**Kick-off: straight length of overhead busway, 250 A**

Our data-centre customers want to add and move racks without shutting a row down. They need a straight busway trunking element that hangs above the racks and carries three phases, neutral and protective earth. Tap-off boxes plug in from below while it is live. Plan for 20,000 lengths a year.

**Targets**
- IEC 61439-6, 400 V, 50 Hz, 250 A in air at 40 °C. Conductors rise at most 55 K; loss is at most 70 W a length.
- Short circuit: 10 kA for 1 s, 17 kA peak. Earth fault: 6 kA for 1 s.
- Clearance at least 5.5 mm, creepage at least 6.3 mm.
- IP42 once joined. No finger reaches live metal where the run is opened for a box.
- At most 11 kg, and 65 mm high over everything.
- Hung every 1,200 mm, it sags at most 1 mm under 300 N at mid-span.
- Phases cannot be reversed.

**Existing parts it must fit** (mm; across from the centreline, up from the underside)
- Joint pack, on 1,200 centres. It clamps bars 6.5 x 26, feet 13 up, at -35, -15, 5 and 25, bare for 52.5 ± 1, 1,190 over the tips. Its mouth takes in 39 of a 140 x 51 outline. Inside, it fits an insulated spigot 94 x 31, with barriers 5.5 x 4 between poles and one coding slot 5.5 x 12. Its earth strap has two M6 screws, 28 apart, that enter 5 to 7.5. A joint that slips as it warms pushes a bar with up to 2.4 kN.
- Hangers: M6 hammer nuts 11.5 x 7 x 5, in two rows 116.5 apart.
- Tap-off box: hooks for side grooves 13 high and 9.5 deep, from 20 up. Sprung blades press outward on live faces 3.5 apart, and an earth blade at 44.5 works on faces 7.2 apart.

The designer's answer:

**What the fault and the joints ask**

The 17 kA peak pushes neighbouring bars apart with 0.2 x 17² / 0.02 = 2,890 N/m. The 10 kA second heats the copper. A slipping joint pushes one bar along with 2.4 kN. These three cases shape the inside; the pack, hangers and tap-off box fix most of the outside.

**A bar that a blade can enter**

1. *One folded copper U a pole.* Live faces 3.5 apart in a 6.5 bar leave 1.5 mm walls. Two loose strips of 1.5 x 26 would give the same 78 mm², but nothing would hold them against a sprung blade; the fold does. The U has 78.6 mm² along its chamfered feet, so it runs at 250 / 78.6 = 3.2 A/mm². At 95 °C each bar has 0.0223 x 1.19 / 78.6 = 0.34 mΩ, and three phases lose 63 W.

2. *A filler in each end.* The pack's clamp would collapse a hollow bar. A tinned aluminium plate, 92 x 22 x 3.5, fills it and runs 9.5 into the housing. Two flush copper rivets hold it, inside the insulation and clear of the clamp.

**Holding four bars 20 mm apart**

3. *Continuous support.* With insulators every 300 mm in an open trough, the fault would bend a bar to 2.89 x 300² / 12 / 147 mm³ = 147 MPa, about all that the copper may take. So each bar lies in a full-length liner inside its own metal channel. The force spreads to about 0.1 MPa, and heat crosses only thin plastic and small gaps.

4. *An extruded liner, 1.2 thick.* It is PA6-GF30 V0. Its throat is 4.6 wide and the copper sits 10.5 above its mouth, out of a finger's reach. The bar's feet are chamfered to 5.3, so even with 0.3 of side play a blade meets no copper ledge. Fins lengthen the surface path to the housing. A screw head in a notch anchors each liner at its middle, so that it grows toward both ends.

**Earth without a fifth bar**

5. *The housing is the earth.* A fifth copper bar would add 0.84 kg, and the aluminium would still need bonding. The housing is one 6063-T6 extrusion, 1,025 long. It also forms the hanger slots, side grooves, screw ports and an unpainted earth slot, ridged to 7.2.

6. *Welded earth blocks.* Screwed pads can work loose. Each 6061-T6 block slides under two rails and is laser welded along both sides of its 26 mm pad, through about 2 x 25 x 2 = 100 mm². At about 105 A√s/mm² for aluminium, 6 kA for 1 s needs 57 mm². Pressed-in steel nuts take the site screws. They end 0.6 below the pad, so the strap bears on the tinned pad. A recess in the deck puts the floor 8 below the pad, clear of a screw that enters 7.5.

**Bars that push**

7. *Thrust goes into aluminium.* If the end flanges stopped the bars, four poles would put 4.8 kN on each of two screws and bend a thin plastic wall. Instead, a stainless saddle is riveted over each bar end, and a moulded comb, the retainer, stands between the saddles and the housing. The 4 mm pin sees 2,400 / 25.1 = 96 MPa in double shear; the saddle presses on the retainer with 2,400 / 72 = 33 MPa. Each saddle has 0.5 of play inward and 3.2 of room outward, so heat lifts it off the retainer.

**Entering the pack the right way round**

8. *Two moulded flanges.* Each closes the housing's end and carries the insulated spigot. The poles lie off centre, so the far flange mirrors the near one. Turned end for end, the bars would stand 10 out of line with the pack, and the coding slot would be on the wrong side. The housing's left shoulder also has a rib. Two M4 heads stop the pack: their outer edges lie 34 from the housing's end, and the flange adds 5, which makes 39.

9. *A way out for drips.* Slits across the rails shed water outside each pack. On a tilted run some still reaches the flange, so a 3 mm EPDM gasket, squeezed to 2, shuts off the poles and side chambers.

**Opening the underside live**

10. *Two removable strips.* A single cover would expose the whole length for one box. Two strips, each 460 long, come out singly and are cut to suit. Short covers stay in the packs and at the middle, with 8 mm laps behind every seam. With all the slack in one seam it opens 0.5 + 0.5 + 1.5 + 0.2 = 2.7, and 5.3 of lap remains.

**Making 20,000 a year**

- Housing, liners, strips, earth blocks: constant sections, so extruded, sawn and milled locally. The housing is painted after welding, with the pads and the earth slot masked.
- Bars: rolled from strip, drilled, feet chamfered.
- Fillers and saddles: stamped from strip; the saddles are formed to a U.
- Flanges, retainers, short covers: moulded in PA6-GF30 V0, with draft; the flanges and retainers need no slides.
- Gaskets: die cut.
- Bought: 4 flange screws 4.8 x 19, 2 liner screws 4.8 x 9.5, 4 stop screws M4 x 6, 16 copper rivets 3 x 8, 8 stainless pins 4 x 12, 4 flanged M6 nuts.

**Order of assembly**

1. Press the nuts into the blocks, slide the blocks in, fit the stop screws and weld. Coat the housing and tin the pads.
2. Rivet the fillers into the bars, slide on the liners and rivet on the saddles. A saddle is 9.5 wide, like the liner, and so passes the 10.3 channel.
3. Slide the four poles in from the near end, where the channels have lead-ins. Centre them and fit the liner screws.
4. Drop a retainer over the bars at each end.
5. Glue in the gaskets and screw on the flanges.
6. Test earth continuity and insulation.
7. Snap in the short covers, then the strips.

**Check against the brief**

- IEC 61439-6: not shown until its design verification is complete.
- Loss: to be tested. The copper loses 63 W at 95 °C; eddy currents in the housing add to that.
- Rise of 55 K: to be tested; estimated at 22 K.
- Short circuit: to be tested. From 95 °C, one second takes the copper to 218 °C, just under the melting point of PA6, so the liner has almost no margin; a PA66 grade is the fallback. From a normal 62 °C it reaches 173 °C.
- Earth fault: to be tested. The welds have about 100 mm² against 57 needed, but the tap-off's contact on bare aluminium is unproven.
- Clearance and creepage: met, 10.5 between saddles and 10 to earth, against 5.5 and 6.3.
- IP42: to be tested. The covers bow slightly, and the worst seam is estimated to pass a 0.85 mm wire, against 1.0 allowed.
- Finger safety: met, with a 4.6 throat and copper 10.5 behind its mouth.
- Mass: met by estimate, 9.3 to 9.8 kg against 11; to be weighed.
- Height: met, 55 over the stop screws, against 65.
- Sag: to be tested; estimated at 0.6 mm.
- Phase reversal: met, by the off-centre poles and the coding slot.
- Bare ends: not shown yet. As delivered, cold, the play alone gives 52.5 ± 0.5 against ± 1; the length tolerances of bar, housing, retainer and flange must be added up and kept within the other 0.5.
- Pack, hanger and tap-off fits: to be tested with gauges; the nominal sizes agree.
- Thrust of 2.4 kN: to be tested. The retainer's arches are only about 1.2 thick at the crown and rely on the housing walls behind them, so the housing's ends must be sawn square.

Other weak spots, still open:
- Rivet holes cut the copper locally to 67.7 mm², with filler beside it. How hot it gets there in a fault is still to be calculated.
- A 20 mm drop onto a single tip gives about 8.5 kN (1.8 J, at an estimated 20 kN/mm). The pin's hole then yields and the retainer dents. With 8,500 / 25.1 = 339 MPa of shear in the pin, nothing proves that the bar stays held. A transport cap that rests on the housing, not on the tips, must be added; the model has none yet.
- A fault from 95 °C may use up nearly all the room for the bars' growth. Before release, work this out with one joint holding, and shorten the saddles if 3.2 is too little.

design.py (build123d, millimetres) builds the pieces and their assembly, and ends with product, the parts list, where each made piece names the folder of its shop programs. Its other words: bodies: what moves as one, the first standing still; joins: how the copies of a body hold; joints: a tree, each at 0 in the pose drawn; holds_by: the pair that keeps a setting, or hand, or load; loose: taken away before the rest moves; flexible: thin and springy; stops: copies that meet at the end of a range; order: each copy with the way it comes from, and how far; show: about six seconds of the product at work; stands: false if it is held, hung or bolted down; mounted: what a wall, door or bench holds; set: formed after fitting; bends: pressed aside as the other moves; part_of: the larger machine; carries: the load of its use; yearly: how many are made in a year; spec: the ratings, loads, sizes and flows of such a product; drives: what moves each axis; tools: tool points with their payload. Part 1 of 2:

FILE: design.py
"""Straight open-track busway length: 250 A, 400 V, three phases and neutral, the housing as protective earth."""

from functools import cache
from math import isclose, radians, tan

from build123d import *


# Main sizes. X runs across, Y along the length from its middle, Z up from the underside.
LENGTH = 1190
HOUSING_LENGTH = 1025
WIDTH = 140
HEIGHT = 51
POLES = 4
POLE_NUMBERS = range(1, POLES + 1)
PITCH = 20
FIRST_POLE_X = -35
POLE_XS = [FIRST_POLE_X + i * PITCH for i in range(POLES)]
WEB_XS = [x + PITCH / 2 for x in POLE_XS[:-1]]
POLES_X = sum(POLE_XS) / POLES  # their middle
SIDE_X = WIDTH / 2
END_Y = HOUSING_LENGTH / 2
TIP_Y = LENGTH / 2
ENDS = (-1, 1)  # near, far
PLAY = 0.2  # a side, between short pieces
BAR_PLAY = 0.3  # a side, of a conductor in its liner
LINER_PLAY = 0.4  # a side, of a liner in its channel
HEADROOM = 0.5  # over a conductor in its liner and window

# Conductor: 78 mm2, 3.2 A/mm2
FAULT_KA, FAULT_SECONDS = 10, 1
PEAK_KA = 1.7 * FAULT_KA  # IEC 61439-1
BAR_WIDTH = 6.5
BAR_HEIGHT = 26
BAR_WALL = 1.5
BAR_Z = 13
BAR_SLOT = BAR_WIDTH - 2 * BAR_WALL
CROWN_Z = BAR_Z + BAR_HEIGHT - BAR_WIDTH / 2  # centre of the fold
ENTRY_WIDTH = 5.3  # of the slot at the feet of the legs, which are chamfered for a tap-off blade
ENTRY_ANGLE = 60  # degrees, between the two chamfers
ENTRY_DEPTH = ENTRY_WIDTH / 2 / tan(radians(ENTRY_ANGLE / 2))  # to where they would meet
ENTRY_Y = END_Y - 14  # the chamfers run out short of the fillers

# End filler and its rivets
FILLER_LENGTH = 92
FILLER_HEIGHT = 22
FILLER_CORNER = 0.5
FORK_WIDTH = 9
FORK_DEPTH = 6
FILLER_Z = BAR_Z + FILLER_HEIGHT / 2
RIVET_D, RIVET_LENGTH = 3, 8  # GB/T 869, as bought
RIVET_HOLE = 3.1
RIVET_HEAD = 5.2
RIVETS_FROM_TIP = (76, 85)  # inside the liner
RIVET_YS = [end * (TIP_Y - inset) for end in ENDS for inset in RIVETS_FROM_TIP]

LINER_LENGTH = 1073  # at its feet
HOOD_Y = END_Y + 9  # the hood ends here, short of the retainer's front wall
LINER_WALL = 1.2
LINER_BORE = BAR_WIDTH + 2 * BAR_PLAY
LINER_WIDTH = LINER_BORE + 2 * LINER_WALL
LINER_Z = 2.5
LINER_CORNER = 0.4
THROAT = 4.6  # inside the chamfers wherever the conductor lies
THROAT_MOUTH = 5.6
GUIDE_FIN_SPAN = 13
GUIDE_FIN_Z = BAR_Z - LINER_WALL
CREEP_FIN_SPAN = 14
CREEP_FIN_Z = 6
LINER_CROWN_Z = CROWN_Z + HEADROOM - BAR_PLAY  # centre of the hood

# The head of a screw in a web anchors the two liners beside it at their middle, so that they grow toward both ends.
ANCHOR_XS = WEB_XS[::2]
SCREW_D, SCREW_HEAD_D, SCREW_HEAD_HEIGHT = 4.8, 9.1, 4  # thread-forming, for light metals; the flanges take the same size
SCREW_PILOT = 3.8
ANCHOR_LENGTH, ANCHOR_PILOT_DEPTH = 9.5, 8
ANCHOR_NOTCH_D = SCREW_HEAD_D + 2 * PLAY

# Housing, outside
DECK_Z = 44.5
LOWER_BEVEL = 6
UPPER_BEVEL_Z = 38
GROOVE_X = 60.5  # side grooves for the hooks of a tap-off box
GROOVE_Z0, GROOVE_Z1 = 20, 33
HANGER_X0, HANGER_X1 = 54.5, 62  # mouth of the hanger slots
HANGER_LIP = 3
HANGER_UNDERCUT = 2.25  # flat and level under both lips, for an M6 hammer nut 11.5 x 7 x 5 that drops in and turns
LIP = 2
RAIL_X0, RAIL_X1 = 21, 34  # the lips have 0.5 of stock for the weld edges
RAIL_FOOT_X = 37.5
KEY_X0, KEY_X1 = -43, -39  # polarising rib, on the left only
KEY_HEIGHT = 4
KEY_BEVEL = 2
DRAIN_WIDTH = 3
DRAIN_Y = END_Y - 46
CORNER = 0.5

# Housing, inside
WALL = 2.5
WEB_WALL = 2
HANGER_Z = GROOVE_Z1 + WALL  # floor of the hanger slots
WEEP_D, WEEP_X = 4, 62  # hole in that floor
WEEP_TILT = 30  # degrees, so that the drill passes the mouth of the slot
WEEP_DEPTH = 5
CHANNEL_WIDTH = LINER_WIDTH + 2 * LINER_PLAY
CHANNEL_CROWN_Z = LINER_CROWN_Z + LINER_PLAY
FUNNEL, FUNNEL_LENGTH = 0.5, 3  # lead-in of each channel wall at the near end, where the poles go in
GUIDE_GROOVE_SPAN = GUIDE_FIN_SPAN + 1
GUIDE_GROOVE_HEIGHT = LINER_WALL + 2 * LINER_PLAY
WEB_Z = 9  # lower edge of the webs between the poles
WEB_ROOM_Z = 16
WEB_STEM = 2  # width of a web's hollow between the guide grooves
WEB_ROOM_TOP = 9  # width of a web's hollow under the deck
WEB_FLARE_Z0, WEB_FLARE_Z1 = 38, 41
EARTH_X = 44.5  # slot for the earth blade of a tap-off box, behind the square window
EARTH_WIDTH = 8
EARTH_Z = 35
RIDGE_ZS, RIDGE_RADIUS, RIDGE_HEIGHT = (12, 20, 28), 1, 0.4  # on both its walls; the blade wipes their crests bright
MOUTH_X = 3  # middle of the opening in the underside
MOUTH_WIDTH = 103  # between the lips that the covers catch behind
MOUTH_UNDERCUT = 3
CATCH_Z, CATCH_LAND = 11, 1.5  # top and land of those lips
LEG_ROOM_WIDTH, LEG_ROOM_Z = 95, 15.5  # between the two rooms for the covers' legs, and their roof
REBATE_WIDTH = 116.5
REBATE_DEPTH = 1.2
PRISE_X0, PRISE_X1, PRISE_DEPTH = -57, -53.5, 3.5  # groove over the covers' left edge, for a screwdriver
PORT_X, PORT_Z = 56.5, 24.5
PORT_BOSS = 8
PORT_GAP = 2

# Earth block. A flush laser weld with AlSi12 (4047) filler wire along each side of its pad bonds it to the rails, through 100 mm2
# Two screws hold its wings up under the rails for welding, and are painted with the housing; their heads stop the joint pack.
PAD_WIDTH = 43  # it fills the gap to the lips, and the beads along its edges are painted over
PAD_LENGTH = 26
WELD_GAP = 0.05  # a side, 0.2 at most; the pad's flanks and the lips beside them are milled square
PAD_SEAT_WIDTH, PAD_SEAT_LENGTH = PAD_WIDTH + 2 * WELD_GAP, PAD_LENGTH + 3
PAD_SEAT_CORNER, PAD_SEAT_LEAD_IN = 2, 0.5
WING_SPAN = 64
WING_LENGTH = 43
WING_GAP = 46
WING_CORNER = 2
BLOCK_Z = DECK_Z + 2 * PLAY
EARTH_THREAD = 6  # ISO 261 M6, for the joint pack's earth strap
EARTH_HOLE_SPACING = 28
EARTH_HOLE_INSET = 13.5
EARTH_PLACES = [(side * EARTH_HOLE_SPACING / 2, end * (END_Y - EARTH_HOLE_INSET)) for end in ENDS for side in (-1, 1)]
NUT_HOLE, NUT_KNURL, NUT_LENGTH = 9, 9.08, 5.5  # a steel nut carries each thread; it is pressed in from below, and ends 0.6 under the pad's face, so that the strap bears on the pad
NUT_FLANGE_D, NUT_FLANGE, NUT_LEAD_IN = 13, 2, 0.3  # the earth screw draws this flange against the block
NUT_SEAT_D = 13.5
TIP_ROOM_D, TIP_ROOM_DEPTH = 7, 1.5  # blind, in the deck under each nut: an earth screw may enter 5 to 7.5
STOP_X = 27
STOP_INSET = 37.5
STOP_THREAD, STOP_LENGTH = 4, 6  # ISO 4762
STOP_HEAD_D, STOP_HEAD_HEIGHT = 7, 4
STOP_SOCKET, STOP_SOCKET_DEPTH = 3, 2.2
STOP_HOLE = 4.5
STOP_PLACES = [(side * STOP_X, end * (END_Y - STOP_INSET)) for end in ENDS for side in (-1, 1)]

# Flange. Depths count outward from the end of the housing.
DRAFT = 0.6  # degrees
ROOT = 0.5  # radius of roots and edges
BLEND = 0.8  # radius at the corners of the plate and its rim
FLANGE_HEIGHT = 50.5
FLANGE_DEPTH = 5
FLANGE_RIM = 2.2
SEAT_DEPTH = 2  # of the hollow back, which holds the gasket
SEEP_WIDTH = 3  # notch in the rim under each side chamber
NOSE_X0, NOSE_X1 = -43, 51
NOSE_Z0, NOSE_Z1 = 13.5, DECK_Z
NOSE_RISE = 3  # degrees; the underside rises toward the tip
NOSE_DEPTH = 30
NOSE_WALL = 1.8
POCKET_WIDTH = 12.4
EARTH_POCKET_X0 = 39
POCKET_Z = NOSE_Z1 - NOSE_WALL
POCKET_DEPTH = NOSE_DEPTH - NOSE_WALL
PARTITION = 1  # without its draft
WINDOW_WIDTH = 9.5
WINDOW_Z = 34.5
TONGUE_WIDTH, TONGUE_DEPTH = 5.5, 4
TONGUE_BLEND = 0.8  # inside
CODE_X0, CODE_X1, CODE_DEPTH = 32, 37.5, 12
GUSSET_ZS = (17, 30.5)
GUSSET_X0, GUSSET_X1 = -60.5, 64.5
GUSSET_DEPTH = 20
GUSSET_THICKNESS = 2
LUG_DEPTH, LUG_WALL, LUG_SIZE, LUG_PLAY = 3, 1.2, 5.5, 0.4
LUG_X, LUG_Z = GROOVE_X + LUG_PLAY, GROOVE_Z0 + LUG_PLAY
LUG_LEAD_IN = 0.3
BOSS_CORNER = 3.5
BOSS_SIZE = 2 * (PORT_Z - LUG_Z)
COLLAR_X0, COLLAR_X1, COLLAR_Z = -46.5, 59, 47  # two ribs on the back, over the gasket
COLLAR_BEVEL = 3
COLLAR_FOOT_Z = 38
SCREW_LENGTH = 19
SCREW_HOLE = 5.3

# Gasket, between a flange and the housing
GASKET_THICKNESS = 3  # squeezed by a third
GASKET_Z0, GASKET_Z1 = FLANGE_RIM + PLAY, DECK_Z + 1
GASKET_WEB = 3.1  # its narrowest strip

# Bar retainer: an insulating comb in each nose, with its back on the end of the housing
RETAINER_LENGTH = 12.5
RETAINER_WALL = 2.5
RETAINER_CHEEK = 1.5  # beside the outer poles
RETAINER_ROOM = LINER_WIDTH + 2 * BAR_PLAY  # for a liner's hood
RETAINER_WIDTH = (POLES - 1) * PITCH + RETAINER_ROOM + 2 * RETAINER_CHEEK
RETAINER_Z = 42.2  # its top; its feet stand on the liners' guide fins
RETAINER_CELLS, RETAINER_RIB = 3, 2  # in each post between two poles
RETAINER_LEAD_IN, RETAINER_LEAD_LENGTH = 0.6, 3
RETAINER_BLEND = 0.7
RETAINER_BAY_X0, RETAINER_BAY_DEPTH = POLES_X - RETAINER_WIDTH / 2 - PLAY, RETAINER_LENGTH + 0.5  # its room in the nose

# Thrust saddle, riveted over each end of a conductor. A push on a tip goes through that end's saddle and retainer into the housing,
# and a pull through the other end's. Heat only lifts a saddle off its retainer: it has 3.2 of room ahead, for 2.3 of growth in a fault
THRUST = 2400  # N on a conductor, an estimate: a joint slips at this force
SADDLE_LENGTH, SADDLE_WALL = 12, 1.5  # as wide as a liner, so that it passes the channel
SADDLE_Z = BAR_Z + 1  # its feet
END_PLAY = 0.5  # between a saddle and its retainer
SADDLE_Y = END_Y + RETAINER_LENGTH + END_PLAY + SADDLE_LENGTH / 2
SADDLE_PLACES = [(x, end * SADDLE_Y) for x in POLE_XS for end in ENDS]
PIN_D, PIN_LENGTH = 4, 12  # DIN 7341 rivet pin with drilled ends, as bought, through saddle, conductor and filler
PIN_HOLE, PIN_HEAD = 4.1, 5.8
PIN_Z = 27.5  # level with the middle of the saddle's shoulder

# Covers, on the underside. A short one stays in each joint pack and one in the middle; the strips between come out singly
STRIP_LENGTH, END_COVER_LENGTH, MIDDLE_COVER_LENGTH = 460, 40, 20
COVER_GAP = 0.5  # of glass-filled polyamide, a strip grows only 0.2 more than the housing over 60 K
STRIP_YS = [end * ((MIDDLE_COVER_LENGTH + STRIP_LENGTH) / 2 + COVER_GAP) for end in ENDS]
END_COVER_Y = STRIP_YS[-1] + (STRIP_LENGTH + END_COVER_LENGTH) / 2 + COVER_GAP
COVER_WIDTH = 115
COVER_WALL = 1.2  # in the rebate and under a lap
COVER_PLATE = 1.6  # between the legs, so that their spring bows it little and the seams stay shut
COVER_FLOOR_Z = REBATE_DEPTH - COVER_WALL + COVER_PLATE
COVER_LEG, COVER_ROOT = 0.9, 1  # a leg at its knee and at its root
COVER_CATCH = 1.3  # behind each lip
COVER_RAMP = 60  # degrees to the plate
COVER_PRELOAD = 0.4  # each leg is sprung in so far, and its ramp draws the cover into the rebate
COVER_TOP_Z = 14.5
COVER_CORNER = 0.3
COVER_DROP = 60  # by hand, until it is clear
LAP_LENGTH = 8  # a short cover's lap lies behind each seam, which opens 2.7 with all the slack in it
LAP_WIDTH, LAP_WALL, LAP_ROOT = 107.5, 1, 1.5  # from wall to wall of the opening
LAP_Z = REBATE_DEPTH + 0.1  # its underside
LEG_SETBACK = LAP_LENGTH + 1  # a strip's legs end short of the laps
FINGER_WIDTH, FINGER_Z = 4, WEB_Z - 0.5  # two beside each liner screw's head keep the middle cover in its place

STANDING = (Align.CENTER, Align.MIN)


def arch(width, foot_z, crown_z=CROWN_Z):
    """A round-topped outline about crown_z, down to foot_z."""
    with BuildSketch() as outline:
        with BuildLine():
            Polyline((-width / 2, crown_z), (-width / 2, foot_z), (width / 2, foot_z), (width / 2, crown_z))
            ThreePointArc((width / 2, crown_z), (0, crown_z + width / 2), (-width / 2, crown_z))
        make_face()
    return outline.sketch


def outline_of(*corners):
    """A face through the corners, in either order round it."""
    turn = sum(a[0] * b[1] - b[0] * a[1] for a, b in zip(corners, corners[1:] + corners[:1]))
    with BuildSketch() as outline:
        Polygon(*(corners if turn > 0 else corners[::-1]), align=None)
    return outline.sketch


def span(x0, x1, z0, z1):
    """A rectangle between two corners."""
    return outline_of((x0, z0), (x1, z0), (x1, z1), (x0, z1))


def both_sides(*corners):
    """A face on the right and its mirror image on the left."""
    with BuildSketch() as pair:
        add(outline_of(*corners))
        add(outline_of(*[(-x, z) for x, z in corners]))
    return pair.sketch


def bevelled(top_z):
    """The eight-sided outline that housing and flanges share."""
    top_x = SIDE_X - (top_z - UPPER_BEVEL_Z)
    return both_sides((0, 0), (SIDE_X - LOWER_BEVEL, 0), (SIDE_X, LOWER_BEVEL), (SIDE_X, UPPER_BEVEL_Z), (top_x, top_z), (0, top_z))


def housing_rooms():
    """The hollows of the extrusion: one in each web, and the side chambers with their screw ports"""
    roof_z, floor_z, shelf_z = DECK_Z - WALL, WEB_Z + WALL, GROOVE_Z0 - WALL
    back_x, skin_x = GROOVE_X - WALL, SIDE_X - WALL
    hanger_x = HANGER_X0 - HANGER_UNDERCUT - WALL
    bevel = LOWER_BEVEL + WALL * tan(radians(45 / 2))
    beside, flare = CHANNEL_WIDTH / 2 + WEB_WALL, (PITCH - WEB_ROOM_TOP) / 2
    earth_x0, earth_x1 = EARTH_X - EARTH_WIDTH / 2 - WEB_WALL, EARTH_X + EARTH_WIDTH / 2 + WEB_WALL
    sill_x, sill_z = MOUTH_X - MOUTH_WIDTH / 2 - MOUTH_UNDERCUT - WEB_WALL, LEG_ROOM_Z + WEB_WALL
    prise_x, prise_z, rebate_z = PRISE_X0 - WEB_WALL, PRISE_DEPTH + WEB_WALL, REBATE_DEPTH + WEB_WALL

    def flank(pole_x, side, foot_z=WEB_ROOM_Z):
        """Up the wall of a pole's channel."""
        return [(pole_x + side * x, z) for x, z in ((beside, foot_z), (beside, WEB_FLARE_Z0), (flare, WEB_FLARE_Z1), (flare, roof_z))]

    def stem(pole_x, side):
        """Up past a guide groove."""
        return [(pole_x + side * (PITCH - WEB_STEM) / 2, z) for z in (floor_z, WEB_ROOM_Z)]

    with BuildSketch() as rooms:
        for x in POLE_XS[:-1]:
            add(outline_of(*stem(x, 1), *flank(x, 1), *flank(x + PITCH, -1)[::-1], *stem(x + PITCH, -1)[::-1]))
        # The last web's hollow reaches over the earth slot.
        add(outline_of(*stem(POLE_XS[-1], 1), *flank(POLE_XS[-1], 1), (hanger_x, roof_z), (hanger_x, EARTH_Z + WALL),
                       (earth_x0, EARTH_Z + WALL), (earth_x0, floor_z)))
        # The left chamber, and the right one, which the room for a cover's leg parts in two
        add(outline_of(*flank(POLE_XS[0], -1, sill_z), (-hanger_x, roof_z), (-hanger_x, GROOVE_Z1), (-back_x, GROOVE_Z1), (-back_x, shelf_z),
                       (-skin_x, shelf_z), (-skin_x, bevel), (bevel - SIDE_X, WALL), (prise_x, WALL), (prise_x, prise_z),
                       (sill_x, prise_z), (sill_x, sill_z)))
        add(span(earth_x1, back_x, sill_z, GROOVE_Z1))
        add(outline_of((GROOVE_X, shelf_z), (skin_x, shelf_z), (skin_x, bevel), (skin_x - bevel + rebate_z, rebate_z), (GROOVE_X, rebate_z)))
        # Screw ports, open toward the middle
        with Locations(Location((-PORT_X, PORT_Z), 0), Location((PORT_X, PORT_Z), 180)):
            Circle(PORT_BOSS / 2, mode=Mode.SUBTRACT)
            Circle(SCREW_PILOT / 2)
            Rectangle(PORT_BOSS / 2 + 1, PORT_GAP, align=(Align.MIN, Align.CENTER))
    return rooms.sketch


def housing_mouth():
    """The opening in the underside, about x = 0: a rebate for the covers, and on each side a slope up to a lip, with a room behind it"""
    lip_x, back_x, room_x = MOUTH_WIDTH / 2, MOUTH_WIDTH / 2 + MOUTH_UNDERCUT, LEG_ROOM_WIDTH / 2
    return both_sides((0, 0), (REBATE_WIDTH / 2, 0), (REBATE_WIDTH / 2, REBATE_DEPTH), (back_x, REBATE_DEPTH), (lip_x, CATCH_Z - CATCH_LAND),
                      (lip_x, CATCH_Z), (back_x, CATCH_Z + MOUTH_UNDERCUT), (back_x, LEG_ROOM_Z), (room_x, LEG_ROOM_Z), (room_x, WEB_Z), (0, WEB_Z))


def housing_section():
    """The section of the extrusion."""
    lip_z, key_z = DECK_Z - HANGER_LIP, DECK_Z + KEY_HEIGHT
    inner_x, outer_x = HANGER_X0 - HANGER_UNDERCUT, HANGER_X1 + HANGER_UNDERCUT
    ridge_x = EARTH_WIDTH / 2 - RIDGE_HEIGHT + RIDGE_RADIUS
    with BuildSketch() as section:
        add(bevelled(DECK_Z))
        # Hooked rails and the polarising rib
        add(both_sides((RAIL_X0, HEIGHT), (RAIL_X1, HEIGHT), (RAIL_FOOT_X, DECK_Z), (RAIL_FOOT_X - WALL, DECK_Z),
                       (WING_SPAN / 2 + CORNER, HEIGHT - LIP), (RAIL_X0, HEIGHT - LIP)))
        add(outline_of((KEY_X0, DECK_Z), (KEY_X1, DECK_Z), (KEY_X1, key_z), (KEY_X0 + KEY_BEVEL, key_z), (KEY_X0, key_z - KEY_BEVEL)))
        # Side grooves and hanger slots
        add(both_sides((GROOVE_X, GROOVE_Z0), (SIDE_X, GROOVE_Z0), (SIDE_X, GROOVE_Z1), (GROOVE_X, GROOVE_Z1)), mode=Mode.SUBTRACT)
        add(both_sides((HANGER_X0, DECK_Z), (HANGER_X1, DECK_Z), (HANGER_X1, lip_z), (outer_x, lip_z),
                       (outer_x, HANGER_Z), (inner_x, HANGER_Z), (inner_x, lip_z), (HANGER_X0, lip_z)), mode=Mode.SUBTRACT)
        # The opening for the covers, and the groove to prise them out from
        mouth = housing_mouth()
        with Locations((MOUTH_X, 0)):
            add(mouth, mode=Mode.SUBTRACT)
        add(span(PRISE_X0, PRISE_X1, 0, PRISE_DEPTH), mode=Mode.SUBTRACT)
        # A channel for each pole, grooved for the liner's guide fins, and the earth slot
        channel = arch(CHANNEL_WIDTH, WEB_Z, CHANNEL_CROWN_Z)
        with Locations(*[(x, 0) for x in POLE_XS]):
            add(channel, mode=Mode.SUBTRACT)
        with Locations(*[(x, GUIDE_FIN_Z) for x in POLE_XS]):
            Rectangle(GUIDE_GROOVE_SPAN, GUIDE_GROOVE_HEIGHT, align=STANDING, mode=Mode.SUBTRACT)
        with Locations((EARTH_X, 0)):
            Rectangle(EARTH_WIDTH, EARTH_Z, align=STANDING, mode=Mode.SUBTRACT)
        add(housing_rooms(), mode=Mode.SUBTRACT)
        fillet([v for v in section.vertices() if abs(v.Y - CHANNEL_CROWN_Z) > 0.01], CORNER)
        # Contact ridges in the earth slot
        with Locations(*[(EARTH_X + side * ridge_x, z) for side in (-1, 1) for z in RIDGE_ZS]):
            Circle(RIDGE_RADIUS)
    return section.sketch


def weep_planes():
    """Where each weep hole enters the floor of a hanger slot, and the way that its drill comes from"""
    return [Plane(Location((side * WEEP_X, end * DRAIN_Y, HANGER_Z), (0, -side * WEEP_TILT, 0))) for end in ENDS for side in (-1, 1)]


def pad_seat():
    """What is milled off the lips for an earth block's pad, from the end of the housing at y = 0 toward +Y"""
    half = PAD_SEAT_WIDTH / 2
    with BuildSketch() as seat:
        add(both_sides((0, 0), (half + PAD_SEAT_LEAD_IN, 0), (half, PAD_SEAT_LEAD_IN), (half, PAD_SEAT_LENGTH), (0, PAD_SEAT_LENGTH)))
        fillet(seat.vertices().group_by(Axis.Y)[-1], PAD_SEAT_CORNER)
    return seat.sketch


def make_housing():
    section, seat, wall_x = housing_section(), pad_seat(), CHANNEL_WIDTH / 2
    funnel = both_sides((0, 0), (wall_x + FUNNEL, 0), (wall_x, FUNNEL_LENGTH), (0, FUNNEL_LENGTH))
    with BuildPart() as housing:
        with BuildSketch(Plane.XZ.offset(-END_Y)):
            add(section)
        extrude(amount=HOUSING_LENGTH)
        # Drain slits across the rails and the rib, just outside each joint pack
        with BuildSketch(Plane.XY.offset(DECK_Z)):
            with GridLocations(0, 2 * DRAIN_Y, 1, 2):
                Rectangle(2 * HANGER_X0, DRAIN_WIDTH)
        extrude(amount=HEIGHT - DECK_Z, mode=Mode.SUBTRACT)
        # Weep holes let the drips on from the hanger slots into the side grooves
        with Locations(*weep_planes()):
            Cylinder(WEEP_D / 2, 2 * WEEP_DEPTH, mode=Mode.SUBTRACT)
        # Holes through the lips for the stop screws
        with Locations(*[(x, y, HEIGHT) for x, y in STOP_PLACES]):
            Hole(STOP_HOLE / 2, LIP + 1)
        # Weld edges for the earth blocks, and room for the tips of the earth screws
        with BuildSketch(Plane.XY.offset(HEIGHT)):
            with Locations(Location((0, -END_Y), 0), Location((0, END_Y), 180)):
                add(seat)
        extrude(amount=-LIP - 1, mode=Mode.SUBTRACT)
        with Locations(*[(x, y, DECK_Z) for x, y in EARTH_PLACES]):
            Hole(TIP_ROOM_D / 2, TIP_ROOM_DEPTH)
        # Lead-ins for the liners
        with BuildSketch():
            with Locations(*[(x, -END_Y) for x in POLE_XS]):
                add(funnel)
        extrude(amount=CHANNEL_CROWN_Z, mode=Mode.SUBTRACT)
        # Pilot holes for the liner screws
        with Locations(*[Plane((x, 0, WEB_Z), z_dir=(0, 0, -1)) for x in ANCHOR_XS]):
            Hole(SCREW_PILOT / 2, ANCHOR_PILOT_DEPTH)
    return housing.part


def conductor_section():
    """A U that opens downward. The sprung blade of a tap-off box presses on both legs from inside, and takes up the tolerance of the slot."""
    with BuildSketch() as section:
        add(arch(BAR_WIDTH, BAR_Z))
        add(arch(BAR_SLOT, BAR_Z), mode=Mode.SUBTRACT)
    return section.sketch


def blade_entry():
    """The room that the two chamfers leave between the feet of the legs"""
    with BuildPart() as entry:
        with BuildSketch(Plane.XZ):
            add(both_sides((0, BAR_Z), (ENTRY_WIDTH / 2, BAR_Z), (0, BAR_Z + ENTRY_DEPTH)))
        extrude(amount=ENTRY_Y, both=True)
        with Locations(*[(0, end * ENTRY_Y, BAR_Z) for end in ENDS]):
            Cone(ENTRY_WIDTH / 2, 0, ENTRY_DEPTH, align=(Align.CENTER, Align.CENTER, Align.MIN))
    return entry.part


def make_conductor():
    section, entry = conductor_section(), blade_entry()
    with BuildPart() as conductor:
        with BuildSketch(Plane.XZ.offset(-TIP_Y)):
            add(section)
        extrude(amount=LENGTH)
        add(entry, mode=Mode.SUBTRACT)
        # Holes for the saddles' rivets
        with Locations(*[Plane((0, end * SADDLE_Y, PIN_Z), z_dir=(1, 0, 0)) for end in ENDS]):
            Cylinder(PIN_HOLE / 2, BAR_WIDTH, mode=Mode.SUBTRACT)
        # Holes for the fillers' rivets, countersunk in both legs
        for side in (-1, 1):
            with Locations(*[Plane((side * BAR_WIDTH / 2, y, FILLER_Z), z_dir=(side, 0, 0)) for y in RIVET_YS]):
                CounterSinkHole(RIVET_HOLE / 2, RIVET_HEAD / 2, BAR_WIDTH / 2, 90)
    return conductor.part


def make_end_filler():
    """Lies flat, its forked tip at the origin, its length along +X and its top toward +Y."""
    with BuildPart() as filler:
        with BuildSketch() as blank:
            Rectangle(FILLER_LENGTH, FILLER_HEIGHT, align=(Align.MIN, Align.CENTER))
            SlotOverall(2 * FORK_DEPTH, FORK_WIDTH, mode=Mode.SUBTRACT)
            fillet(blank.vertices().group_by(Axis.X)[0], FILLER_CORNER)
            fillet(blank.vertices().group_by(Axis.X)[-1], BAR_SLOT)
            with Locations(*[(x, 0) for x in RIVETS_FROM_TIP]):
                Circle(RIVET_HOLE / 2, mode=Mode.SUBTRACT)
            with Locations((TIP_Y - SADDLE_Y, PIN_Z - FILLER_Z)):
                Circle(PIN_HOLE / 2, mode=Mode.SUBTRACT)
        extrude(amount=BAR_SLOT / 2, both=True)
    return filler.part


def flush_rivet(d, head_d, grip):
    """As set: flush on both sides."""
    half, sink = grip / 2, (head_d - d) / 2
    with BuildPart() as rivet:
        with BuildSketch(Plane.XZ):
            Polygon((0, -half), (head_d / 2, -half), (d / 2, sink - half), (d / 2, half - sink), (head_d / 2, half), (0, half), align=None)
        revolve(axis=Axis.Z)
    return rivet.part


def make_filler_rivet():
    return flush_rivet(RIVET_D, RIVET_HEAD, BAR_WIDTH)


def make_saddle_rivet():
    return flush_rivet(PIN_D, PIN_HEAD, BAR_WIDTH + 2 * SADDLE_WALL)


def make_thrust_saddle():
    """A U of non-magnetic strip astride the conductor; its inner edge is the shoulder that meets the retainer"""
    outside, inside = arch(BAR_WIDTH + 2 * SADDLE_WALL, SADDLE_Z), arch(BAR_WIDTH, SADDLE_Z)
    with BuildPart() as saddle:
        with BuildSketch(Plane.XZ):
            add(outside)
            add(inside, mode=Mode.SUBTRACT)
        extrude(amount=SADDLE_LENGTH / 2, both=True)
        with Locations(*[Plane((side * (BAR_WIDTH / 2 + SADDLE_WALL), 0, PIN_Z), z_dir=(side, 0, 0)) for side in (-1, 1)]):
            CounterSinkHole(PIN_HOLE / 2, PIN_HEAD / 2, BAR_WIDTH / 2, 90)
    return saddle.part


def liner_section():
    """A hood over the conductor. Each leg has a ledge under the copper, a guide fin and two creepage fins."""
    throat_x, mouth_x = THROAT / 2, THROAT_MOUTH / 2
    guide_x, creep_x = GUIDE_FIN_SPAN / 2, CREEP_FIN_SPAN / 2
    foot_z, creep_z = LINER_Z + LINER_WALL, CREEP_FIN_Z + LINER_WALL
    with BuildSketch() as section:
        add(arch(LINER_WIDTH, BAR_Z, LINER_CROWN_Z))
        add(arch(LINER_BORE, BAR_Z, LINER_CROWN_Z), mode=Mode.SUBTRACT)
        add(both_sides((throat_x, BAR_Z), (throat_x, CREEP_FIN_Z), (mouth_x, LINER_Z), (creep_x, LINER_Z), (creep_x, foot_z),
                       (mouth_x + LINER_WALL, foot_z), (throat_x + LINER_WALL, CREEP_FIN_Z), (creep_x, CREEP_FIN_Z), (creep_x, creep_z),
                       (throat_x + LINER_WALL, creep_z), (throat_x + LINER_WALL, GUIDE_FIN_Z), (guide_x, GUIDE_FIN_Z), (guide_x, BAR_Z)))
        fillet([v for v in section.vertices() if v.Y < BAR_Z - PLAY or abs(v.X) > guide_x - PLAY], LINER_CORNER)
    return section.sketch


def make_liner():
    section = liner_section()
    with BuildPart() as liner:
        with BuildSketch(Plane.XZ.offset(-LINER_LENGTH / 2)):
            add(section)
        extrude(amount=LINER_LENGTH)
        # The hood is cut back at each end, for the retainer and the saddle
        with BuildSketch(Plane.XY.offset(BAR_Z)):
            for end in ENDS:
                add(span(-LINER_WIDTH, LINER_WIDTH, end * HOOD_Y, end * TIP_Y))
        extrude(amount=HEIGHT, mode=Mode.SUBTRACT)
        # Notches in the creepage fins for a screw head on either side
        with BuildSketch():
            with GridLocations(PITCH, 0, 2, 1):
                Circle(ANCHOR_NOTCH_D / 2)
        extrude(amount=WEB_Z, mode=Mode.SUBTRACT)
    return liner.part


def retainer_body():
    """The outer shape of a retainer, about x = 0. Its back is at y = 0, and its front toward -Y"""
    with BuildSketch() as outline:
        add(span(-RETAINER_WIDTH / 2, RETAINER_WIDTH / 2, BAR_Z, RETAINER_Z))
        fillet(outline.vertices().group_by(Axis.Y)[-1], RETAINER_CHEEK)
    return drafted(outline.sketch, 0, RETAINER_LENGTH)


def retainer_slot(width, crown_z, root, end):
    """An arched slot between two depths, about x = 0, with a lead-in at its foot"""
    half, foot_z, top_z = width / 2, BAR_Z - RETAINER_LEAD_LENGTH, BAR_Z + RETAINER_LEAD_LENGTH
    with BuildSketch() as outline:
        add(arch(width, foot_z, crown_z))
        add(both_sides((0, foot_z), (half + 2 * RETAINER_LEAD_IN, foot_z), (half, top_z), (0, top_z)))
    return drafted(outline.sketch, root, end)


def make_bar_retainer():
    """Drops over the four poles. The saddles meet its front wall, and its posts and arches stand on the walls of the housing's channels"""
    depth, cell_pitch = RETAINER_LENGTH - RETAINER_WALL, (RETAINER_Z - BAR_Z - RETAINER_RIB) / RETAINER_CELLS
    body, slot = retainer_body(), retainer_slot(BAR_WIDTH + 2 * PLAY, LINER_CROWN_Z, depth, RETAINER_LENGTH)
    with BuildPart() as room:
        add(retainer_slot(RETAINER_ROOM, LINER_CROWN_Z, 0, depth))
        fillet(edges_at(room, depth), RETAINER_BLEND)
    with BuildSketch() as outline:
        RectangleRounded(PITCH - RETAINER_ROOM - 2 * RETAINER_WALL, cell_pitch - RETAINER_RIB, 2 * RETAINER_BLEND)
    with BuildPart() as cell:
        add(drafted(outline.sketch, 0, depth))
        fillet(edges_at(cell, depth), RETAINER_BLEND)
    with BuildPart() as retainer:
        add(body)
        with GridLocations(PITCH, 0, POLES, 1):
            add([room.part, slot], mode=Mode.SUBTRACT)
        with Locations(*[(x - POLES_X, 0, BAR_Z + RETAINER_RIB / 2 + (i + 0.5) * cell_pitch) for x in WEB_XS for i in range(RETAINER_CELLS)]):
            add(cell.part, mode=Mode.SUBTRACT)
    return retainer.part


def earth_block_section(stock=0):
    """A pad level with the rails, on two wings that lie under their lips. As extruded, the pad has stock on each flank."""
    with BuildSketch() as section:
        with Locations((0, BLOCK_Z)):
            RectangleRounded(WING_SPAN, HEIGHT - LIP - BLOCK_Z, CORNER, align=STANDING)
            Rectangle(PAD_WIDTH + 2 * stock, HEIGHT - BLOCK_Z, align=STANDING)
        if stock:
            fillet(section.vertices().group_by(Axis.Y)[-1], CORNER)
    return section.sketch


def make_earth_block():
    """Its outer end is at y = 0, and the wings point to +Y."""
    section = earth_block_section()
    with BuildPart() as block:
        with BuildSketch(Plane.XZ):
            add(section)
        extrude(amount=-WING_LENGTH)
        with BuildSketch(Plane.XY.offset(BLOCK_Z)):
            with Locations((0, PAD_LENGTH)):
                RectangleRounded(WING_GAP, WING_LENGTH, WING_CORNER, align=STANDING)
        extrude(amount=HEIGHT - BLOCK_Z, mode=Mode.SUBTRACT)
        # Seats for the earth nuts, from below
        with Locations(Location((0, EARTH_HOLE_INSET, BLOCK_Z), (180, 0, 0))):
            with GridLocations(EARTH_HOLE_SPACING, 0, 2, 1):
                CounterBoreHole(NUT_HOLE / 2, NUT_SEAT_D / 2, NUT_FLANGE)
        with Locations((0, STOP_INSET, HEIGHT)):
            with GridLocations(2 * STOP_X, 0, 2, 1):
                Hole(STOP_THREAD / 2)
    return block.part


def make_earth_nut():
    """A knurled press-in nut, standing on its flange"""
    bore, shank, flange = EARTH_THREAD / 2, NUT_KNURL / 2, NUT_FLANGE_D / 2
    with BuildPart() as nut:
        with BuildSketch(Plane.XZ):
            Polygon((bore, 0), (flange, 0), (flange, NUT_FLANGE), (shank, NUT_FLANGE), (shank, NUT_LENGTH - NUT_LEAD_IN),
                    (shank - NUT_LEAD_IN, NUT_LENGTH), (bore, NUT_LENGTH), align=None)
        revolve(axis=Axis.Z)
    return nut.part


def drafted(outline, root, end):
    """A prism of a flange or retainer between two depths, which narrows by the draft from its root."""
    plane = Plane.XZ.offset(root)
    with BuildPart() as prism:
        with BuildSketch(plane):
            add(outline)
        extrude(amount=end - root)
        draft(prism.faces() - prism.faces().filter_by(plane), plane, DRAFT if end > root else -DRAFT)
    return prism.part


def edges_at(part, depth):
    """The edges of such a prism that lie at that depth."""
    return part.edges().filter_by(lambda edge: all(abs((edge @ t).Y + depth) < 0.001 for t in (0, 0.5, 1)))


def roof_and_front_edges(part, root):
    """The edges of the nose, or of a hollow in it, but for those at its root and below."""
    return [edge for edge in part.edges() - edges_at(part, root) if edge.center().Z > NOSE_Z0]


def flange_plate():
    """Closes the side chambers of the housing, and leads into the seal of the joint pack."""
    with BuildSketch() as outline:
        add(bevelled(FLANGE_HEIGHT))
        fillet(outline.vertices(), BLEND)
    with BuildPart() as plate:
        add(drafted(outline.sketch, 0, FLANGE_DEPTH))
        fillet(edges_at(plate, FLANGE_DEPTH), ROOT)
    return plate.part


def flange_nose():
    """With a barrier tongue between each two poles, and a coding groove between the neutral and the earth window."""
    reach = NOSE_DEPTH + TONGUE_DEPTH
    lefts = [-SIDE_X, *[x + TONGUE_WIDTH / 2 for x in WEB_XS]]
    rights = [*[x - TONGUE_WIDTH / 2 for x in WEB_XS], SIDE_X]
    with BuildPart() as nose:
        add(drafted(span(NOSE_X0, NOSE_X1, LOWER_BEVEL, NOSE_Z1), FLANGE_DEPTH, reach))
        for x0, x1 in zip(lefts, rights):
            add(drafted(span(x0, x1, 0, HEIGHT), reach, NOSE_DEPTH), mode=Mode.SUBTRACT)
        add(drafted(span(CODE_X0, CODE_X1, 0, HEIGHT), NOSE_DEPTH, NOSE_DEPTH - CODE_DEPTH), mode=Mode.SUBTRACT)
        fillet(roof_and_front_edges(nose, FLANGE_DEPTH), ROOT)
    return nose.part


def gusset(foot_x, nose_x):
    """A rib from the plate to the side of the nose, about z = 0."""
    half = GUSSET_THICKNESS / 2
    apex_depth = FLANGE_DEPTH + GUSSET_DEPTH * foot_x / (foot_x - nose_x)
    with BuildPart() as rib:
        add(drafted(span(-SIDE_X, SIDE_X, -half, half), FLANGE_DEPTH, FLANGE_DEPTH + GUSSET_DEPTH + NOSE_WALL))
        with BuildSketch():
            add(outline_of((foot_x, -FLANGE_DEPTH), (0, -FLANGE_DEPTH), (0, -apex_depth)))
            add(span(NOSE_X0 + NOSE_WALL, NOSE_X1 - NOSE_WALL, -apex_depth, 0), mode=Mode.SUBTRACT)
        extrude(amount=GUSSET_THICKNESS, both=True, mode=Mode.INTERSECT)
    return rib.part


@cache
def flange_body():
    """The outer shape of the near flange. Its back lies on the end of the housing at y = 0, and the nose points to -Y."""
    reach = NOSE_DEPTH + 2 * TONGUE_DEPTH
    ribs = [gusset(GUSSET_X0, NOSE_X0), gusset(GUSSET_X1, NOSE_X1)]
    underside = Plane.XY.offset(NOSE_Z0).rotated((-NOSE_RISE, 0, 0))
    # The room under the nose, where the legs of the liners come through
    with BuildPart() as mouth:
        add(drafted(span(NOSE_X0, NOSE_X1, -HEIGHT, HEIGHT), FLANGE_DEPTH, 0))
        split(bisect_by=underside, keep=Keep.BOTTOM)
        fillet(mouth.faces().sort_by(Axis.Z)[-1].edges().filter_by(Axis.X, reverse=True), ROOT)
        add(drafted(span(-WIDTH, WIDTH, -HEIGHT, HEIGHT), reach, FLANGE_DEPTH))
        split(bisect_by=underside, keep=Keep.BOTTOM)
    with BuildPart() as body:
        add(flange_plate())
        add(flange_nose())
        with Locations(*[(0, 0, z) for z in GUSSET_ZS]):
            add(ribs)
        # Roots of the nose and the gussets
        front = body.faces().filter_by(Plane.XZ).sort_by(Axis.Y)[-2]
        fillet(front.inner_wires().edges() + body.edges(Select.NEW), ROOT)
        add(mouth.part, mode=Mode.SUBTRACT)
    return body.part


def nose_pocket(x0, x1, depth):
    """A room in the nose, open to the back and below"""
    with BuildPart() as pocket:
        add(drafted(span(x0, x1, LOWER_BEVEL, POCKET_Z), 0, depth))
        fillet(roof_and_front_edges(pocket, 0), ROOT)
    return pocket.part


def tongue_hollow():
    """The room between two poles' partitions, about x = 0, which runs on into the tongue"""
    half, neck = (PITCH - POCKET_WIDTH) / 2 - PARTITION, TONGUE_WIDTH / 2 - NOSE_WALL
    reach = POCKET_DEPTH + TONGUE_DEPTH
    with BuildPart() as hollow:
        add(drafted(span(-half, half, LOWER_BEVEL, POCKET_Z), 0, reach))
        for side in (-1, 1):
            add(drafted(span(side * neck, side * half, 0, HEIGHT), reach, POCKET_DEPTH), mode=Mode.SUBTRACT)
        # Upright corners: a wide blend at the mouth of the neck keeps the wall even.
        *mouth, left, right = edges_at(hollow, POCKET_DEPTH).sort_by(Edge.length)[-4:].sort_by(lambda edge: abs(edge.center().X))
        fillet(mouth, TONGUE_BLEND)
        fillet([left, right, *edges_at(hollow, reach).sort_by(Edge.length)[-2:],
                *(hollow.faces().sort_by(Axis.Z)[-1].edges() - edges_at(hollow, 0))], ROOT)
    return hollow.part


def screw_boss():
    """A boss round the right screw, which bears on the port. Its outer side and a rib to the rim carry the lug"""
    half = BOSS_SIZE / 2
    with BuildSketch() as boss:
        add(span(PORT_X - half, LUG_X + LUG_WALL, LUG_Z, PORT_Z + half))
        fillet(boss.vertices().group_by(Axis.X)[0], BOSS_CORNER)
        add(span(LUG_X, SIDE_X, LUG_Z, LUG_Z + LUG_WALL))
    return boss.sketch


def flange_collar():
    """Two ribs over the gasket. Between them, drips pass behind the rails to the hanger slots and the side grooves."""
    with BuildSketch() as collar:
        add(outline_of((-SIDE_X, 0), (COLLAR_X1, 0), (COLLAR_X1, COLLAR_Z - COLLAR_BEVEL), (COLLAR_X1 - COLLAR_BEVEL, COLLAR_Z), (-SIDE_X, COLLAR_Z)))
        offset(amount=-LUG_WALL, kind=Kind.INTERSECTION, mode=Mode.SUBTRACT)
        add(span(COLLAR_X0, SIDE_X, COLLAR_FOOT_Z, HEIGHT), mode=Mode.INTERSECT)
        add(span(KEY_X1, RAIL_FOOT_X, 0, HEIGHT), mode=Mode.SUBTRACT)
    return collar.sketch


def flange_recess():
    """The hollow of the back, inside a rim and round the collar and the screw bosses. Rim and bosses bear on the housing, and so limit the gasket's squeeze."""
    boss, collar = screw_boss(), flange_collar()
    with BuildSketch() as outline:
        add(bevelled(FLANGE_HEIGHT))
        offset(amount=-FLANGE_RIM, kind=Kind.INTERSECTION)
        # The rim is open under the nose, and under each side chamber to drain it
        add(span(NOSE_X0 - FLANGE_RIM, NOSE_X1 + FLANGE_RIM, -FLANGE_RIM, LOWER_BEVEL))
        with GridLocations(2 * GROOVE_X + SEEP_WIDTH, 0, 2, 1):
            Rectangle(SEEP_WIDTH, 4 * FLANGE_RIM)
        add([boss, boss.mirror(Plane.YZ)], mode=Mode.SUBTRACT)
        fillet(outline.vertices() - outline.edges().filter_by(GeomType.CIRCLE).vertices(), BLEND)
        add(collar, mode=Mode.SUBTRACT)
    with BuildPart() as recess:
        add(drafted(outline.sketch, 0, SEAT_DEPTH))
        fillet(edges_at(recess, SEAT_DEPTH), ROOT)
    return recess.part


def flange_lug():
    """An angle that locates the flange in the right side groove."""
    with BuildSketch() as angle:
        add(span(LUG_X, LUG_X + LUG_SIZE, LUG_Z, LUG_Z + LUG_WALL))
        add(span(LUG_X, LUG_X + LUG_WALL, LUG_Z, LUG_Z + LUG_SIZE))
        fillet(angle.vertices().sort_by_distance((LUG_X + LUG_WALL, LUG_Z + LUG_WALL))[0], BLEND)
    with BuildPart() as lug:
        add(drafted(angle.sketch, 0, -LUG_DEPTH))
        chamfer(edges_at(lug, -LUG_DEPTH), LUG_LEAD_IN)
    return lug.part


def window(width, top_z, arched=False):
    """An opening in the front wall of the nose, about x = 0; the arch guides a conductor by its fold."""
    with BuildSketch() as outline:
        RectangleRounded(width, top_z, ROOT, align=STANDING)
        if arched:
            add(arch(LINER_BORE, BAR_Z, LINER_CROWN_Z))
    return drafted(outline.sketch, POCKET_DEPTH - 2 * ROOT, NOSE_DEPTH + ROOT)

@cache
def make_near_flange():
    lefts = [NOSE_X0 + NOSE_WALL, *[x - POCKET_WIDTH / 2 for x in POLE_XS[1:]], EARTH_POCKET_X0]
    rights = [*[x + POCKET_WIDTH / 2 for x in POLE_XS], NOSE_X1 - NOSE_WALL]
    pockets = [nose_pocket(x0, x1, POCKET_DEPTH) for x0, x1 in zip(lefts, rights)]
    behind_groove = nose_pocket(rights[-2] + PARTITION, EARTH_POCKET_X0 - PARTITION, POCKET_DEPTH - CODE_DEPTH)
    bay = nose_pocket(RETAINER_BAY_X0, (CODE_X0 + CODE_X1) / 2, RETAINER_BAY_DEPTH)
    body, recess, hollow, lug = flange_body(), flange_recess(), tongue_hollow(), flange_lug()
    pole_window, earth_window = window(WINDOW_WIDTH, WINDOW_Z, arched=True), window(EARTH_WIDTH, EARTH_Z)
    with BuildPart() as flange:
        add(body)
        add(recess, mode=Mode.SUBTRACT)
        # Pockets for the saddles and for the earth slot, with two partitions between each two
        add([*pockets, behind_groove], mode=Mode.SUBTRACT)
        with Locations(*[(x, 0) for x in WEB_XS]):
            add(hollow, mode=Mode.SUBTRACT)
        # The retainer's bay, where its posts take over from the partitions
        add(bay, mode=Mode.SUBTRACT)
        # Lugs, blended at their ends into the bosses
        add([lug, lug.mirror(Plane.YZ)])
        lug_roots = edges_at(flange.faces().filter_by_position(Axis.Y, PLAY, LUG_DEPTH), 0)
        fillet(lug_roots.filter_by(lambda edge: isclose(edge.length, LUG_WALL, abs_tol=0.01)), LUG_PLAY)
        # Four arched windows for the conductors; the square one stays empty where the housing is the earth.
        with Locations(*[(x, 0) for x in POLE_XS]):
            add(pole_window, mode=Mode.SUBTRACT)
        with Locations((EARTH_X, 0)):
            add(earth_window, mode=Mode.SUBTRACT)
        with Locations(Plane.XZ.offset(FLANGE_DEPTH)):
            with Locations((-PORT_X, PORT_Z), (PORT_X, PORT_Z)):
                Hole(SCREW_HOLE / 2, FLANGE_DEPTH)
    return flange.part


def make_far_flange():
    near = make_near_flange()
    with BuildPart() as flange:
        mirror(near, about=Plane.XZ)
    return flange.part


def gasket_outline():
    """Along the deck, round the inner walls of the hanger slots and side grooves, and down to the underside: it shuts the poles and the chambers off from all that drips reach"""
    hanger_x, wing_x, wing_z = HANGER_X0 - HANGER_UNDERCUT, SIDE_X - WALL, LUG_Z - PLAY
    boss = offset(screw_boss(), PLAY, kind=Kind.INTERSECTION)
    with BuildSketch() as outline:
        add(both_sides((0, GASKET_Z1), (hanger_x, GASKET_Z1), (hanger_x, HANGER_Z), (GROOVE_X, HANGER_Z), (GROOVE_X, wing_z), (wing_x, wing_z),
                       (wing_x, wing_z - GASKET_WEB), (GROOVE_X, wing_z - GASKET_WEB), (GROOVE_X, GASKET_Z0), (0, GASKET_Z0)))
        add([boss, boss.mirror(Plane.YZ)], mode=Mode.SUBTRACT)
        add(span(RETAINER_BAY_X0, EARTH_X + EARTH_WIDTH / 2, 0, GASKET_Z1 - GASKET_WEB), mode=Mode.SUBTRACT)
        add(span(NOSE_X0, NOSE_X1, 0, NOSE_Z0 + 1), mode=Mode.SUBTRACT)
        fillet(outline.vertices() - outline.edges().filter_by(GeomType.CIRCLE).vertices(), CORNER)
    return outline.sketch


def make_gasket():
    """As cut, before it is squeezed"""
    outline = gasket_outline()
    with BuildPart() as gasket:
        with BuildSketch(Plane.XZ):
            add(outline)
        extrude(amount=-GASKET_THICKNESS)
    return gasket.part


def cover_section():
    """A plate with two long legs, unstrained. Their cranked ends catch behind the lips and let go over a ramp"""
    edge_x, under_z = COVER_WIDTH / 2, REBATE_DEPTH - COVER_WALL
    leg_x, barb_x = MOUTH_WIDTH / 2 - PLAY, MOUTH_WIDTH / 2 + COVER_CATCH
    rise = tan(radians(COVER_RAMP))
    knee_z, barb_z = CATCH_Z - (COVER_PRELOAD + PLAY) * rise, CATCH_Z + (COVER_CATCH - COVER_PRELOAD) * rise
    inside = COVER_LEG * tan(radians((90 - COVER_RAMP) / 2))
    with BuildSketch() as section:
        add(both_sides((0, under_z), (edge_x, under_z), (edge_x, REBATE_DEPTH), (leg_x, REBATE_DEPTH), (leg_x, knee_z), (barb_x, barb_z),
                       (barb_x, barb_z + inside), (barb_x - COVER_LEG / 2, COVER_TOP_Z), (barb_x - COVER_LEG - inside, COVER_TOP_Z),
                       (barb_x - COVER_LEG - inside, barb_z), (leg_x - COVER_LEG, knee_z + inside), (leg_x - COVER_ROOT, COVER_FLOOR_Z), (0, COVER_FLOOR_Z)))
        fillet(section.vertices(), COVER_CORNER)
    return section.sketch


def make_cover_strip():
    section = cover_section()
    with BuildPart() as strip:
        with BuildSketch(Plane.XZ):
            add(section)
        extrude(amount=STRIP_LENGTH / 2, both=True)
        # The legs are cut back and the plate is thinned for the laps
        with BuildSketch(Plane.XY.offset(REBATE_DEPTH)):
            with GridLocations(0, STRIP_LENGTH, 1, 2):
                Rectangle(WIDTH, 2 * LEG_SETBACK)
        extrude(amount=COVER_TOP_Z, mode=Mode.SUBTRACT)
    return strip.part


def short_cover(length, lapped_ends):
    """Moulded to the section of the strips, with draft on its ends, and a lap where a strip meets it"""
    section, half, top_z = cover_section(), length / 2, LAP_Z + LAP_WALL
    lap = [(half - LAP_ROOT - LAP_WALL, REBATE_DEPTH), (half, REBATE_DEPTH), (half, LAP_Z), (half + LAP_LENGTH, LAP_Z),
           (half + LAP_LENGTH, top_z), (half - LAP_ROOT, top_z)]
    with BuildPart() as cover:
        with BuildSketch(Plane.XZ):
            add(section)
        extrude(amount=length, both=True)
        for end in ENDS:
            split(bisect_by=Plane((0, end * half, REBATE_DEPTH), z_dir=(0, end, tan(radians(DRAFT)))), keep=Keep.BOTTOM)
        with BuildSketch(Plane.YZ):
            for end in lapped_ends:
                add(outline_of(*[(end * y, z) for y, z in lap]))
        extrude(amount=LAP_WIDTH / 2, both=True)
    return cover.part


def make_end_cover():
    """Its lap points to +Y; the flange stops its other end"""
    return short_cover(END_COVER_LENGTH, [1])


def make_middle_cover():
    """Lapped at both ends. Its fingers reach up between the liners, on both sides of the liner screws' heads"""
    plain = short_cover(MIDDLE_COVER_LENGTH, ENDS)
    with BuildPart() as cover:
        add(plain)
        with BuildSketch(Plane.XY.offset(COVER_FLOOR_Z)):
            with Locations(*[(x - MOUTH_X, 0) for x in ANCHOR_XS]):
                with GridLocations(0, ANCHOR_NOTCH_D + COVER_WALL, 1, 2):
                    RectangleRounded(FINGER_WIDTH, COVER_WALL, COVER_CORNER)
        extrude(amount=FINGER_Z - COVER_FLOOR_Z, taper=DRAFT)
        fillet([edge for face in cover.faces() for wire in face.inner_wires() for edge in wire.edges()], COVER_CORNER)
    return cover.part


def tapping_screw(d, length, head_d, head_height):
    """Pan head with a cross recess."""
    point = 0.8 * d
    with BuildPart() as screw:
        with BuildSketch(Plane.XZ) as half:
            Polygon((0, -length), (d / 10, -length), (d / 2, point - length), (d / 2, 0),
                    (head_d / 2, 0), (head_d / 2, head_height), (0, head_height), align=None)
            fillet(half.vertices().group_by(Axis.Y)[-1].sort_by(Axis.X)[-1], d / 2)
        revolve(axis=Axis.Z)
        for plane in (Plane.XZ, Plane.YZ):
            with BuildSketch(plane):
                add(both_sides((0, head_height - d / 2), (d / 5, head_height - d / 2), (d / 2, head_height), (0, head_height)))
            extrude(amount=d / 10, both=True, mode=Mode.SUBTRACT)
    return screw.part


def make_flange_screw():
    return tapping_screw(SCREW_D, SCREW_LENGTH, SCREW_HEAD_D, SCREW_HEAD_HEIGHT)


def make_liner_screw():
    return tapping_screw(SCREW_D, ANCHOR_LENGTH, SCREW_HEAD_D, SCREW_HEAD_HEIGHT)


def make_stop_screw():
    with BuildPart() as screw:
        Cylinder(STOP_HEAD_D / 2, STOP_HEAD_HEIGHT, align=(Align.CENTER, Align.CENTER, Align.MIN))
        fillet(screw.edges().sort_by(Axis.Z)[-1], STOP_THREAD / 10)
        Cylinder(STOP_THREAD / 2, STOP_LENGTH, align=(Align.CENTER, Align.CENTER, Align.MAX))
        with BuildSketch(Plane.XY.offset(STOP_HEAD_HEIGHT)):
            RegularPolygon(STOP_SOCKET / 2, 6, major_radius=False)
        extrude(amount=-STOP_SOCKET_DEPTH, mode=Mode.SUBTRACT)
    return screw.part


def copies(piece, count, of=1):
    """The names of count copies: the first such set, or the second, and so on."""
    return [f"{piece}-{(of - 1) * count + i + 1}" for i in range(count)]
